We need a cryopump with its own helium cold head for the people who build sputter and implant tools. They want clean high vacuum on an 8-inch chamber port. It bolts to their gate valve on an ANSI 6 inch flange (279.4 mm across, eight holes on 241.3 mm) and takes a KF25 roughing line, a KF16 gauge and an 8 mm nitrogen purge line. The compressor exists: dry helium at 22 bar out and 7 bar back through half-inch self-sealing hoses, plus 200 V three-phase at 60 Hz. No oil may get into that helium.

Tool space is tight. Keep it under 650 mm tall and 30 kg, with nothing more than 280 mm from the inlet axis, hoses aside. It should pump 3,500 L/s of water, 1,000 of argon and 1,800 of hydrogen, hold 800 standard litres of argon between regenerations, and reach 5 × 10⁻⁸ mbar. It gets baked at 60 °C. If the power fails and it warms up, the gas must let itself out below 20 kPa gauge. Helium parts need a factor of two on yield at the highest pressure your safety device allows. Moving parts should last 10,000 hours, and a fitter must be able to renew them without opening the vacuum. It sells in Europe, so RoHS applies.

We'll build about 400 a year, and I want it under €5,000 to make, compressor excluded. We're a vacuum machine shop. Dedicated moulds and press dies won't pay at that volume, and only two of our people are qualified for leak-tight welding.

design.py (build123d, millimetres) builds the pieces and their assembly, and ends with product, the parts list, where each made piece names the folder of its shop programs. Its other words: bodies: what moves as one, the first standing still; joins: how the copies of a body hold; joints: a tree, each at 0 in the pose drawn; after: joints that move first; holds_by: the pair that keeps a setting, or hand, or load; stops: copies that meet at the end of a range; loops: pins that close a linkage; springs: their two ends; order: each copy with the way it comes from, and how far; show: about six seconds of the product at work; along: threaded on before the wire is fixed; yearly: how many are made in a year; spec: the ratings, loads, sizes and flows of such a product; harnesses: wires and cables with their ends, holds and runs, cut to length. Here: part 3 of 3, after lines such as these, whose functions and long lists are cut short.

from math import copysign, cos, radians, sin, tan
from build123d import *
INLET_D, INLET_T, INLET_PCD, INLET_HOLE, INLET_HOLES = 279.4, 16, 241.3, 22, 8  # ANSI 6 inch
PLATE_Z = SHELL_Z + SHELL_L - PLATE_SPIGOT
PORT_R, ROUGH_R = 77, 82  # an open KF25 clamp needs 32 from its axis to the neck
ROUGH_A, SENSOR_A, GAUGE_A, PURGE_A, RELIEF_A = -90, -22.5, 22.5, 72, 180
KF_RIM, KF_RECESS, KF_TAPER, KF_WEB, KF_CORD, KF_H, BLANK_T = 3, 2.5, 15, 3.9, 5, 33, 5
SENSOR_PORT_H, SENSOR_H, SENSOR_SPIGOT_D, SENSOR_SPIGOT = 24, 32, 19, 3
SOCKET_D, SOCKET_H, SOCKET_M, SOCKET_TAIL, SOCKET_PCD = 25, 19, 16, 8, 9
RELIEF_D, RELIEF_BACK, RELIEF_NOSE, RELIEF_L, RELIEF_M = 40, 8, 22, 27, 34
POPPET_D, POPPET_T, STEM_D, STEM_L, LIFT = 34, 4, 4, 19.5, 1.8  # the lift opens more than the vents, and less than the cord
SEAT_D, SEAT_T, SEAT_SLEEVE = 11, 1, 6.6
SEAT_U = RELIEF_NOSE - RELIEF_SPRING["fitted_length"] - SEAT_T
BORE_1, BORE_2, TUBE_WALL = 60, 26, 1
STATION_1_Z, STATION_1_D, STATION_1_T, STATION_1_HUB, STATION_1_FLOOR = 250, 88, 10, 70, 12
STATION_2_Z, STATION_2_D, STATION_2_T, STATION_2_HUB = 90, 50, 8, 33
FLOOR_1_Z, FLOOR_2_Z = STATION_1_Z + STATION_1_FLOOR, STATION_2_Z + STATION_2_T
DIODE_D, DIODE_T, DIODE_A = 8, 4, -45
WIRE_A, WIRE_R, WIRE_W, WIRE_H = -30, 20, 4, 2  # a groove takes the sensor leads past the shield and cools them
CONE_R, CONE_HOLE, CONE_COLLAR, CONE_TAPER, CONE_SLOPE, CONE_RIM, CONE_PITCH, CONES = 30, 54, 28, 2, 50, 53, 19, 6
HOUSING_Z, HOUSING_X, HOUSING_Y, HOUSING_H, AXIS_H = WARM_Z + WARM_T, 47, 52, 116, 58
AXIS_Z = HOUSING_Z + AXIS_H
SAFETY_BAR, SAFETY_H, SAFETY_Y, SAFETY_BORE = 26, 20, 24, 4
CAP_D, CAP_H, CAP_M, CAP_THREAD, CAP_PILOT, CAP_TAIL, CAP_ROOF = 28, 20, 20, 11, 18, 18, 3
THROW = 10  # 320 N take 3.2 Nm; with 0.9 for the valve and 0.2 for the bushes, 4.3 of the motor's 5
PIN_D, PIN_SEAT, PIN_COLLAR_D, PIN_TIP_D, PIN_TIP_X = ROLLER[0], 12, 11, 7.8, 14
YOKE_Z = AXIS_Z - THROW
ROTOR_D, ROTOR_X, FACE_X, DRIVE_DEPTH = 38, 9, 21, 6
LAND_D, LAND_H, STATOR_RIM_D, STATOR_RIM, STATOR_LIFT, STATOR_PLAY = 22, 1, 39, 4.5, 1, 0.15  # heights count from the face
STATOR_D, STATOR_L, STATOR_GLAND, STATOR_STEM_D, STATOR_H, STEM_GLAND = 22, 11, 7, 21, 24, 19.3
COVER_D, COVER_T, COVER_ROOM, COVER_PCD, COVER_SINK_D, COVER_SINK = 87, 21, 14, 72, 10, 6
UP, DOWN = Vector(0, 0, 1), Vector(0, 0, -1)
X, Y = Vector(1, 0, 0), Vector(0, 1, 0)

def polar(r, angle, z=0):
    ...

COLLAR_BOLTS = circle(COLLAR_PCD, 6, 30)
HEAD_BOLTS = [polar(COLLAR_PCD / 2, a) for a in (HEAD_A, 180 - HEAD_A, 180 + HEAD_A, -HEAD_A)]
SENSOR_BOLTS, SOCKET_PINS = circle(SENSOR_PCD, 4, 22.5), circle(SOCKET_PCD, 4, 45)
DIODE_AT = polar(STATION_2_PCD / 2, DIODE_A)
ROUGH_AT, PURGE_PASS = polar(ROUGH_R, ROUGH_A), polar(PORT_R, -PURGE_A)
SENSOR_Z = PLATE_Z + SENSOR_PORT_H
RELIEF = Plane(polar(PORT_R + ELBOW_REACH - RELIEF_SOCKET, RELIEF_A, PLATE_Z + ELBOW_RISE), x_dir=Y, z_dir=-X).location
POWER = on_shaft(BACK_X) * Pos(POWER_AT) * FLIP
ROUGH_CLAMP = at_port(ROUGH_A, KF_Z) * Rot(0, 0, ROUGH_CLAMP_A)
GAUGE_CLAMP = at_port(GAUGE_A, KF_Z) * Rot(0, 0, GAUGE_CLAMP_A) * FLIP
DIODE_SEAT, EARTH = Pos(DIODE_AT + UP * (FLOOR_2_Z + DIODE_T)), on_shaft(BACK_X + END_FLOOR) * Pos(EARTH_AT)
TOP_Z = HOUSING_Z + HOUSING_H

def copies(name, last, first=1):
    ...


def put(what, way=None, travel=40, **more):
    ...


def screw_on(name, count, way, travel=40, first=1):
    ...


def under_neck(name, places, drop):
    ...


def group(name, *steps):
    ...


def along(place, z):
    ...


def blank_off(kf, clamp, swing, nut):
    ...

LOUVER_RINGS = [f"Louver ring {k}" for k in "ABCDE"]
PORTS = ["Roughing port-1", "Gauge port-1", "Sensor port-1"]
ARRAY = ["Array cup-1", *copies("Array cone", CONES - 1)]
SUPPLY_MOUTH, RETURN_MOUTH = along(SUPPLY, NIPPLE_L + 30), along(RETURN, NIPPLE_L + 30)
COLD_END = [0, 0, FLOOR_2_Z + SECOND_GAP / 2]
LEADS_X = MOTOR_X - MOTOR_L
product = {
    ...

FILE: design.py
    "loops": [
        {"between": ["displacers", "roller"], "type": "slot", "at": [0, 0, YOKE_Z], "axis": X, "along": Y},
        {"between": ["valve", "crank"], "type": "slot", "at": [PIN_TIP_X - 2, 0, YOKE_Z], "axis": X, "along": UP},
    ],
    "stops": [{"joint": "relief", "at": 0, "between": ["Poppet-1", "Relief cap-1"]},
              {"joint": "relief", "at": LIFT, "between": ["Spring seat-1", "Relief cap-1"]},
              {"joint": "seating", "at": 0, "between": ["Valve stator-1", "Valve rotor-1"]},
              {"joint": "seating", "at": STATOR_LIFT, "between": ["Valve stator-1", "Valve cover-1"]}],
    "springs": [{"copy": "Relief spring-1", "from": ["poppet", along(RELIEF, SEAT_U + SEAT_T)], "to": ["frame", along(RELIEF, RELIEF_NOSE)]},
                {"copy": "Valve spring-1", "from": ["frame", [HOUSING_X + COVER_ROOM, 0, AXIS_Z]], "to": ["stator", [FACE_X + STATOR_H, 0, AXIS_Z]]}],
    "order": [
        # Vessel
        put("End plate-1"), put(PORTS, UP), put("Purge tube-1", DOWN, 60),
        group("elbow", put("Relief elbow-1"), put(["Relief body-1", "Gauge boss-1"], -X)), put("@elbow", UP),
        group("neck", put("Neck-1"), put("Neck flange-1", UP)), put("@neck", UP),
        put("Shell-1", DOWN, 200), put("Inlet flange-1", DOWN),
        # Cold finger; its sensor leads are led up the port while the vessel is still empty
        group("finger", put("Second station-1"), put("Second cylinder-1", UP), put("First station-1", UP),
              put("First cylinder-1", UP), put("Warm flange-1", UP)),
        group("wired finger", put("@finger"), put("Diode sensor-1", UP, 10), *screw_on("Diode", 1, UP, 15)),
        put("Neck O-ring-1", UP), put("@wired finger", UP, 350), *under_neck("Neck", COLLAR_BOLTS, 24),
        put("Sensor O-ring-1", UP), put("Sensor flange-1", UP, 20),
        *[put(copies("Sensor screw", k + 1, k), path=[UP * 30, polar(70, SENSOR_A + side)]) for k, side in ((1, 70), (3, -70))],
        put("Sensor socket-1", UP, 20),  # soldered on above the flange; screwing it in twists the slack pair
        # Drive and displacers, which come out again as one for service
        group("second stage", put("Second displacer-1"), put("Second regenerator-1", UP, 140), put("Second seal-1", UP),
              put("Trunnion-1", UP), put("Displacer pin-1", X)),
        group("displacers", put("First displacer-1"), put("@second stage", DOWN), put("Trunnion pin-1", X, 70),
              put("First regenerator-1", UP, 130), put("Expander O-ring-1", UP), put("First seal-1", UP), put("Displacer lid-1", UP)),
        group("crank", put("Crank-1"), put("Crank pin-1", X), put("Thrust washer-1", X),
              put(["Roller inner-1", "Roller outer-1"], X), put("Roller clip-1", -Y)),
        group("motor", put("Motor plate-1"), put("Plate O-ring-1", X), put("Barrel O-ring-1", -X), put(["Motor-1", "Motor shaft-1"], -X, 70),
              *screw_on("Motor", 4, X), put("Shaft key-1", Y, 10), put("@crank", X), put("Crank set screw-1", UP)),
        group("motor end", put("Motor end-1"), put("Barrel O-ring-2", X), put(["Motor socket-1", "Nipple O-ring-1"], -X),
              put("Return nipple-1", -X), put("Helium coupling-1", -X), *screw_on("Earth", 1, X)),
        group("rotor", put("Valve rotor-1"), put(["Valve bearing inner-1", "Valve bearing outer-1"], -X)),
        group("stator", put("Valve stator-1"), put("Stem O-ring-1", X)),
        group("cover", put("Valve cover-1"), put(["Stator pin-1", "Cover O-ring-1"], -X), put(["Nose O-ring-1", "Stator O-ring-1"], -X),
              put("Bleed plug-1", X), put("Supply elbow-1", Y), put("Valve spring-1", -X, 50), put("@stator", -X)),
        group("supply", put("Supply pipe-1"), put("Supply nipple-1", -X), put("Pipe stay-1", X, 220), put("Helium coupling-2", -X)),
        group("cap", put("Rod cap-1"), put(["Rod bush-2", "Cap O-ring-1"], DOWN)),
        # The roller is guided into the yoke through the open valve bore; the rotor then goes on the crank pin
        group("drive", put("Housing-1"), put("Rod bush-1", DOWN), put("Rod O-ring-1", DOWN), put("Rod seal-1", DOWN),
              put("Seal retainer-1", DOWN), *screw_on("Retainer", 3, DOWN), put("Yoke-1", -X, 70),
              put("Drive rod-1", DOWN, 60), put("Guide rod-1", UP, 70), put("@cap", UP), put("@motor", -X, 80),
              put("@rotor", X, 50), put("@cover", X, 90), *screw_on("Cover", 4, X),
              put("Motor barrel-1", -X, 90), put("@motor end", -X), put("@supply", -X),
              put(copies("Tie washer", 4), -X), put(copies("Tie bolt", 4), -X, 130), put("Housing plug-1", -Y), put("Helium safety valve-1", Y),
              put("Cylinder O-ring-1", DOWN, 70), put("@displacers", DOWN, 60), put("Rod pin-1", X, 70)),
        put("@drive", UP, 350), *under_neck("Housing", HEAD_BOLTS, 40),
        # Cold surfaces go in through the inlet
        group("shield", put("Radiation shield-1"), put(copies("Shield lug", 4), DOWN)),
        put("Shield foil-1", DOWN, 270), put("@shield", DOWN, 270), *screw_on("Cold", 6, DOWN, 270),
        group("array", *[put(cone, UP) for cone in ARRAY],
              put(copies("Charcoal", CONES), in_place="poured")),  # epoxy is brushed on, and granules are poured over it
        put("Array foil-1", DOWN, 110), put("@array", DOWN, 230), put("Array foil-2", DOWN, 110), put("Top panel-1", DOWN, 120),
        *screw_on("Cold", 10, DOWN, 110, first=7),
        group("louver", put("Louver cross-1"), *[put(f"{ring}-1", UP) for ring in LOUVER_RINGS[::-1]]),
        put(copies("Louver foil", 4), DOWN), put("@louver", DOWN), *screw_on("Cold", 14, DOWN, first=11),
        # Relief valve and port closures
        group("relief", put("Relief cap-1"), put("Poppet O-ring-1", -X), put("Poppet-1", -X), put("Relief spring-1", X),
              put("Spring seat-1", X), put("Stem clip-1", path=[[0, -7, 0], [20, 0, 0]])),
        put(["Debris screen-1", "Relief O-ring-1"], -X), put("@relief", -X), put("Gauge plug-1", -X), put("Purge fitting-1", UP, 20),
        *blank_off("KF25", ROUGH_CLAMP, 120, "Wing nut-1"), *blank_off("KF16", GAUGE_CLAMP, -165, "Wing nut-2"),
        put("Inlet O-ring-1", DOWN),
    ],
    "harnesses": [
        # The compressor feeds the motor, and holds its switch and fuses
        {"name": "Motor leads", "after": "Motor barrel-1",
         "ends": {"motor": {"on": "Motor-1", "by": "lead", "at": [LEADS_X, 12, AXIS_Z + 28], "out": -X, "row": UP, "pitch": 1.5},
                  "socket": {"on": "Motor socket-1", "by": "solder", "at": along(POWER, -SOCKET_TAIL), "out": X, "row": Y,
                             "pins": {str(k): along(POWER * Pos(p), -SOCKET_TAIL) for k, p in enumerate(SOCKET_PINS, 1)}},
                  "earth": {"on": "Earth screw-1", "by": "ring M4", "at": EARTH.position, "out": Y, "row": X}},
         "holds": {"back": {"by": "glue", "on": "Motor-1", "at": [LEADS_X - 1.2, -14, AXIS_Z + 26], "along": -Y}},
         "runs": [["motor", 30, "back", 120, [LEADS_X - 5, -32, AXIS_Z + 6], [LEADS_X - 5, -12, AXIS_Z - 16], "socket"],
                  ["socket", 65, [LEADS_X - 5, 35, AXIS_Z - 14], [LEADS_X - 5, 24, AXIS_Z - 28], "earth"]],
         "wires": [*[[net, f"socket.{k}", f"motor.{k}", f"AWG24 {colour} PTFE 600 V", 0.5]
                     for k, (net, colour) in enumerate((("U", "red"), ("V", "white"), ("W", "black")), 1)],
                   ["PE", "socket.4", "earth.1", "AWG20 green-yellow PTFE 600 V"]]},
        {"name": "Sensor leads", "after": "Sensor flange-1",
         "ends": {"diode": {"on": "Diode sensor-1", "by": "lead", "at": DIODE_AT + polar(DIODE_D / 2, DIODE_A + 90, FLOOR_2_Z + DIODE_T / 2),
                            "out": polar(1, DIODE_A + 90), "row": UP, "pitch": 1},
                  "socket": {"on": "Sensor socket-1", "by": "solder", "at": polar(PORT_R, SENSOR_A, SENSOR_Z + SENSOR_H - SOCKET_TAIL),
                             "out": DOWN, "row": X, "pitch": 4}},
         "holds": {"anchor": {"by": "glue", "on": "First station-1", "at": polar(STATION_1_HUB / 2, WIRE_A, STATION_1_Z + WIRE_H - 0.8), "along": polar(1, WIRE_A)},
                   "plate": {"by": "tape", "on": "End plate-1", "at": polar(PORT_R, 2 * WIRE_A, PLATE_Z - 0.8), "along": polar(1, WIRE_A + 30)},
                   **{name: {"by": "tape", "on": "Second cylinder-1", "at": polar(BORE_2 / 2 + TUBE_WALL + 0.8, WIRE_A, z), "along": UP}
                      for name, z in (("low", STATION_2_Z + 55), ("high", STATION_1_Z - 20))}},
         "runs": [["diode", 55, "low", 90, "high", 34, "anchor", 95, "plate", 130, polar(PORT_R, SENSOR_A, PLATE_Z - 25), "socket"]],
         "wires": [["D+", "diode.1", "socket.1", "AWG32 red PTFE", 0.00001], ["D-", "diode.2", "socket.2", "AWG32 black PTFE", 0.00001]]},
    ],
    "show": [{"move": {"crank": 1800}, "seconds": 4.2, "steady": True},
             {"move": {"relief": LIFT}, "seconds": 1}, {"move": {"relief": 0}, "seconds": 0.8}],
    "spec": {
        "mates": [["Inlet flange-1", "PCD 241.3"], ["Inlet flange-1", "ANSI 6 inch flange", [0, 0, 0], DOWN],
                  *[[name, "self-sealing helium coupling 1/2 inch"] for name in copies("Helium coupling", 2)],
                  ["Roughing port-1", "KF25 flange", ROUGH_AT + UP * (PLATE_Z + KF_H), UP],
                  ["Gauge port-1", "KF16 flange", polar(PORT_R, GAUGE_A, PLATE_Z + KF_H), UP]],
        "vacuum": ["Inlet flange-1", "Shell-1", "End plate-1", "Neck-1", "Neck flange-1", "Warm flange-1", "Relief elbow-1", *PORTS],
        "wetted": ["Shell-1", "First cylinder-1", "Second cylinder-1", "Radiation shield-1", "Louver cross-1", "Top panel-1", *ARRAY],
        "meets": ["Ar", "N2", "H2", "H2O"], "mbar": 1e-8, "bake_c": 70, "range_c": [-263, 70],
        "bar": 22, "rpm": 72, "volts": 200, "watts": 90,  # of the helium and the motor
        "grams": 26000, "size": [None, INLET_D, TOP_Z + CAP_H],
        "work": [{"drive": "crank", "by": "motor", "out": "stroke", "travel": 2 * THROW, "newtons": 320, "rated": 5000}],
        "loads": [*[{"in": f"{name}-1", "bar": SAFETY_BAR} for name in (
                      "First cylinder", "Second cylinder", "First station", "Second station", "Motor barrel", "Motor end", "Housing")],
                  *[{"on": name, "newtons": 200, "way": DOWN} for name in (*copies("Helium coupling", 2), "Relief cap-1")]],  # a hose, a hand
        "flows": [
            {"of": "helium", "bar": 22, "in": SUPPLY_MOUTH, "out": COLD_END, "open": {"crank": 55}, "shut": {"crank": 235}},
            {"of": "helium", "bar": 7, "in": COLD_END, "out": RETURN_MOUTH, "open": {"crank": 235}, "shut": {"crank": 55}},
        ],
    },
}
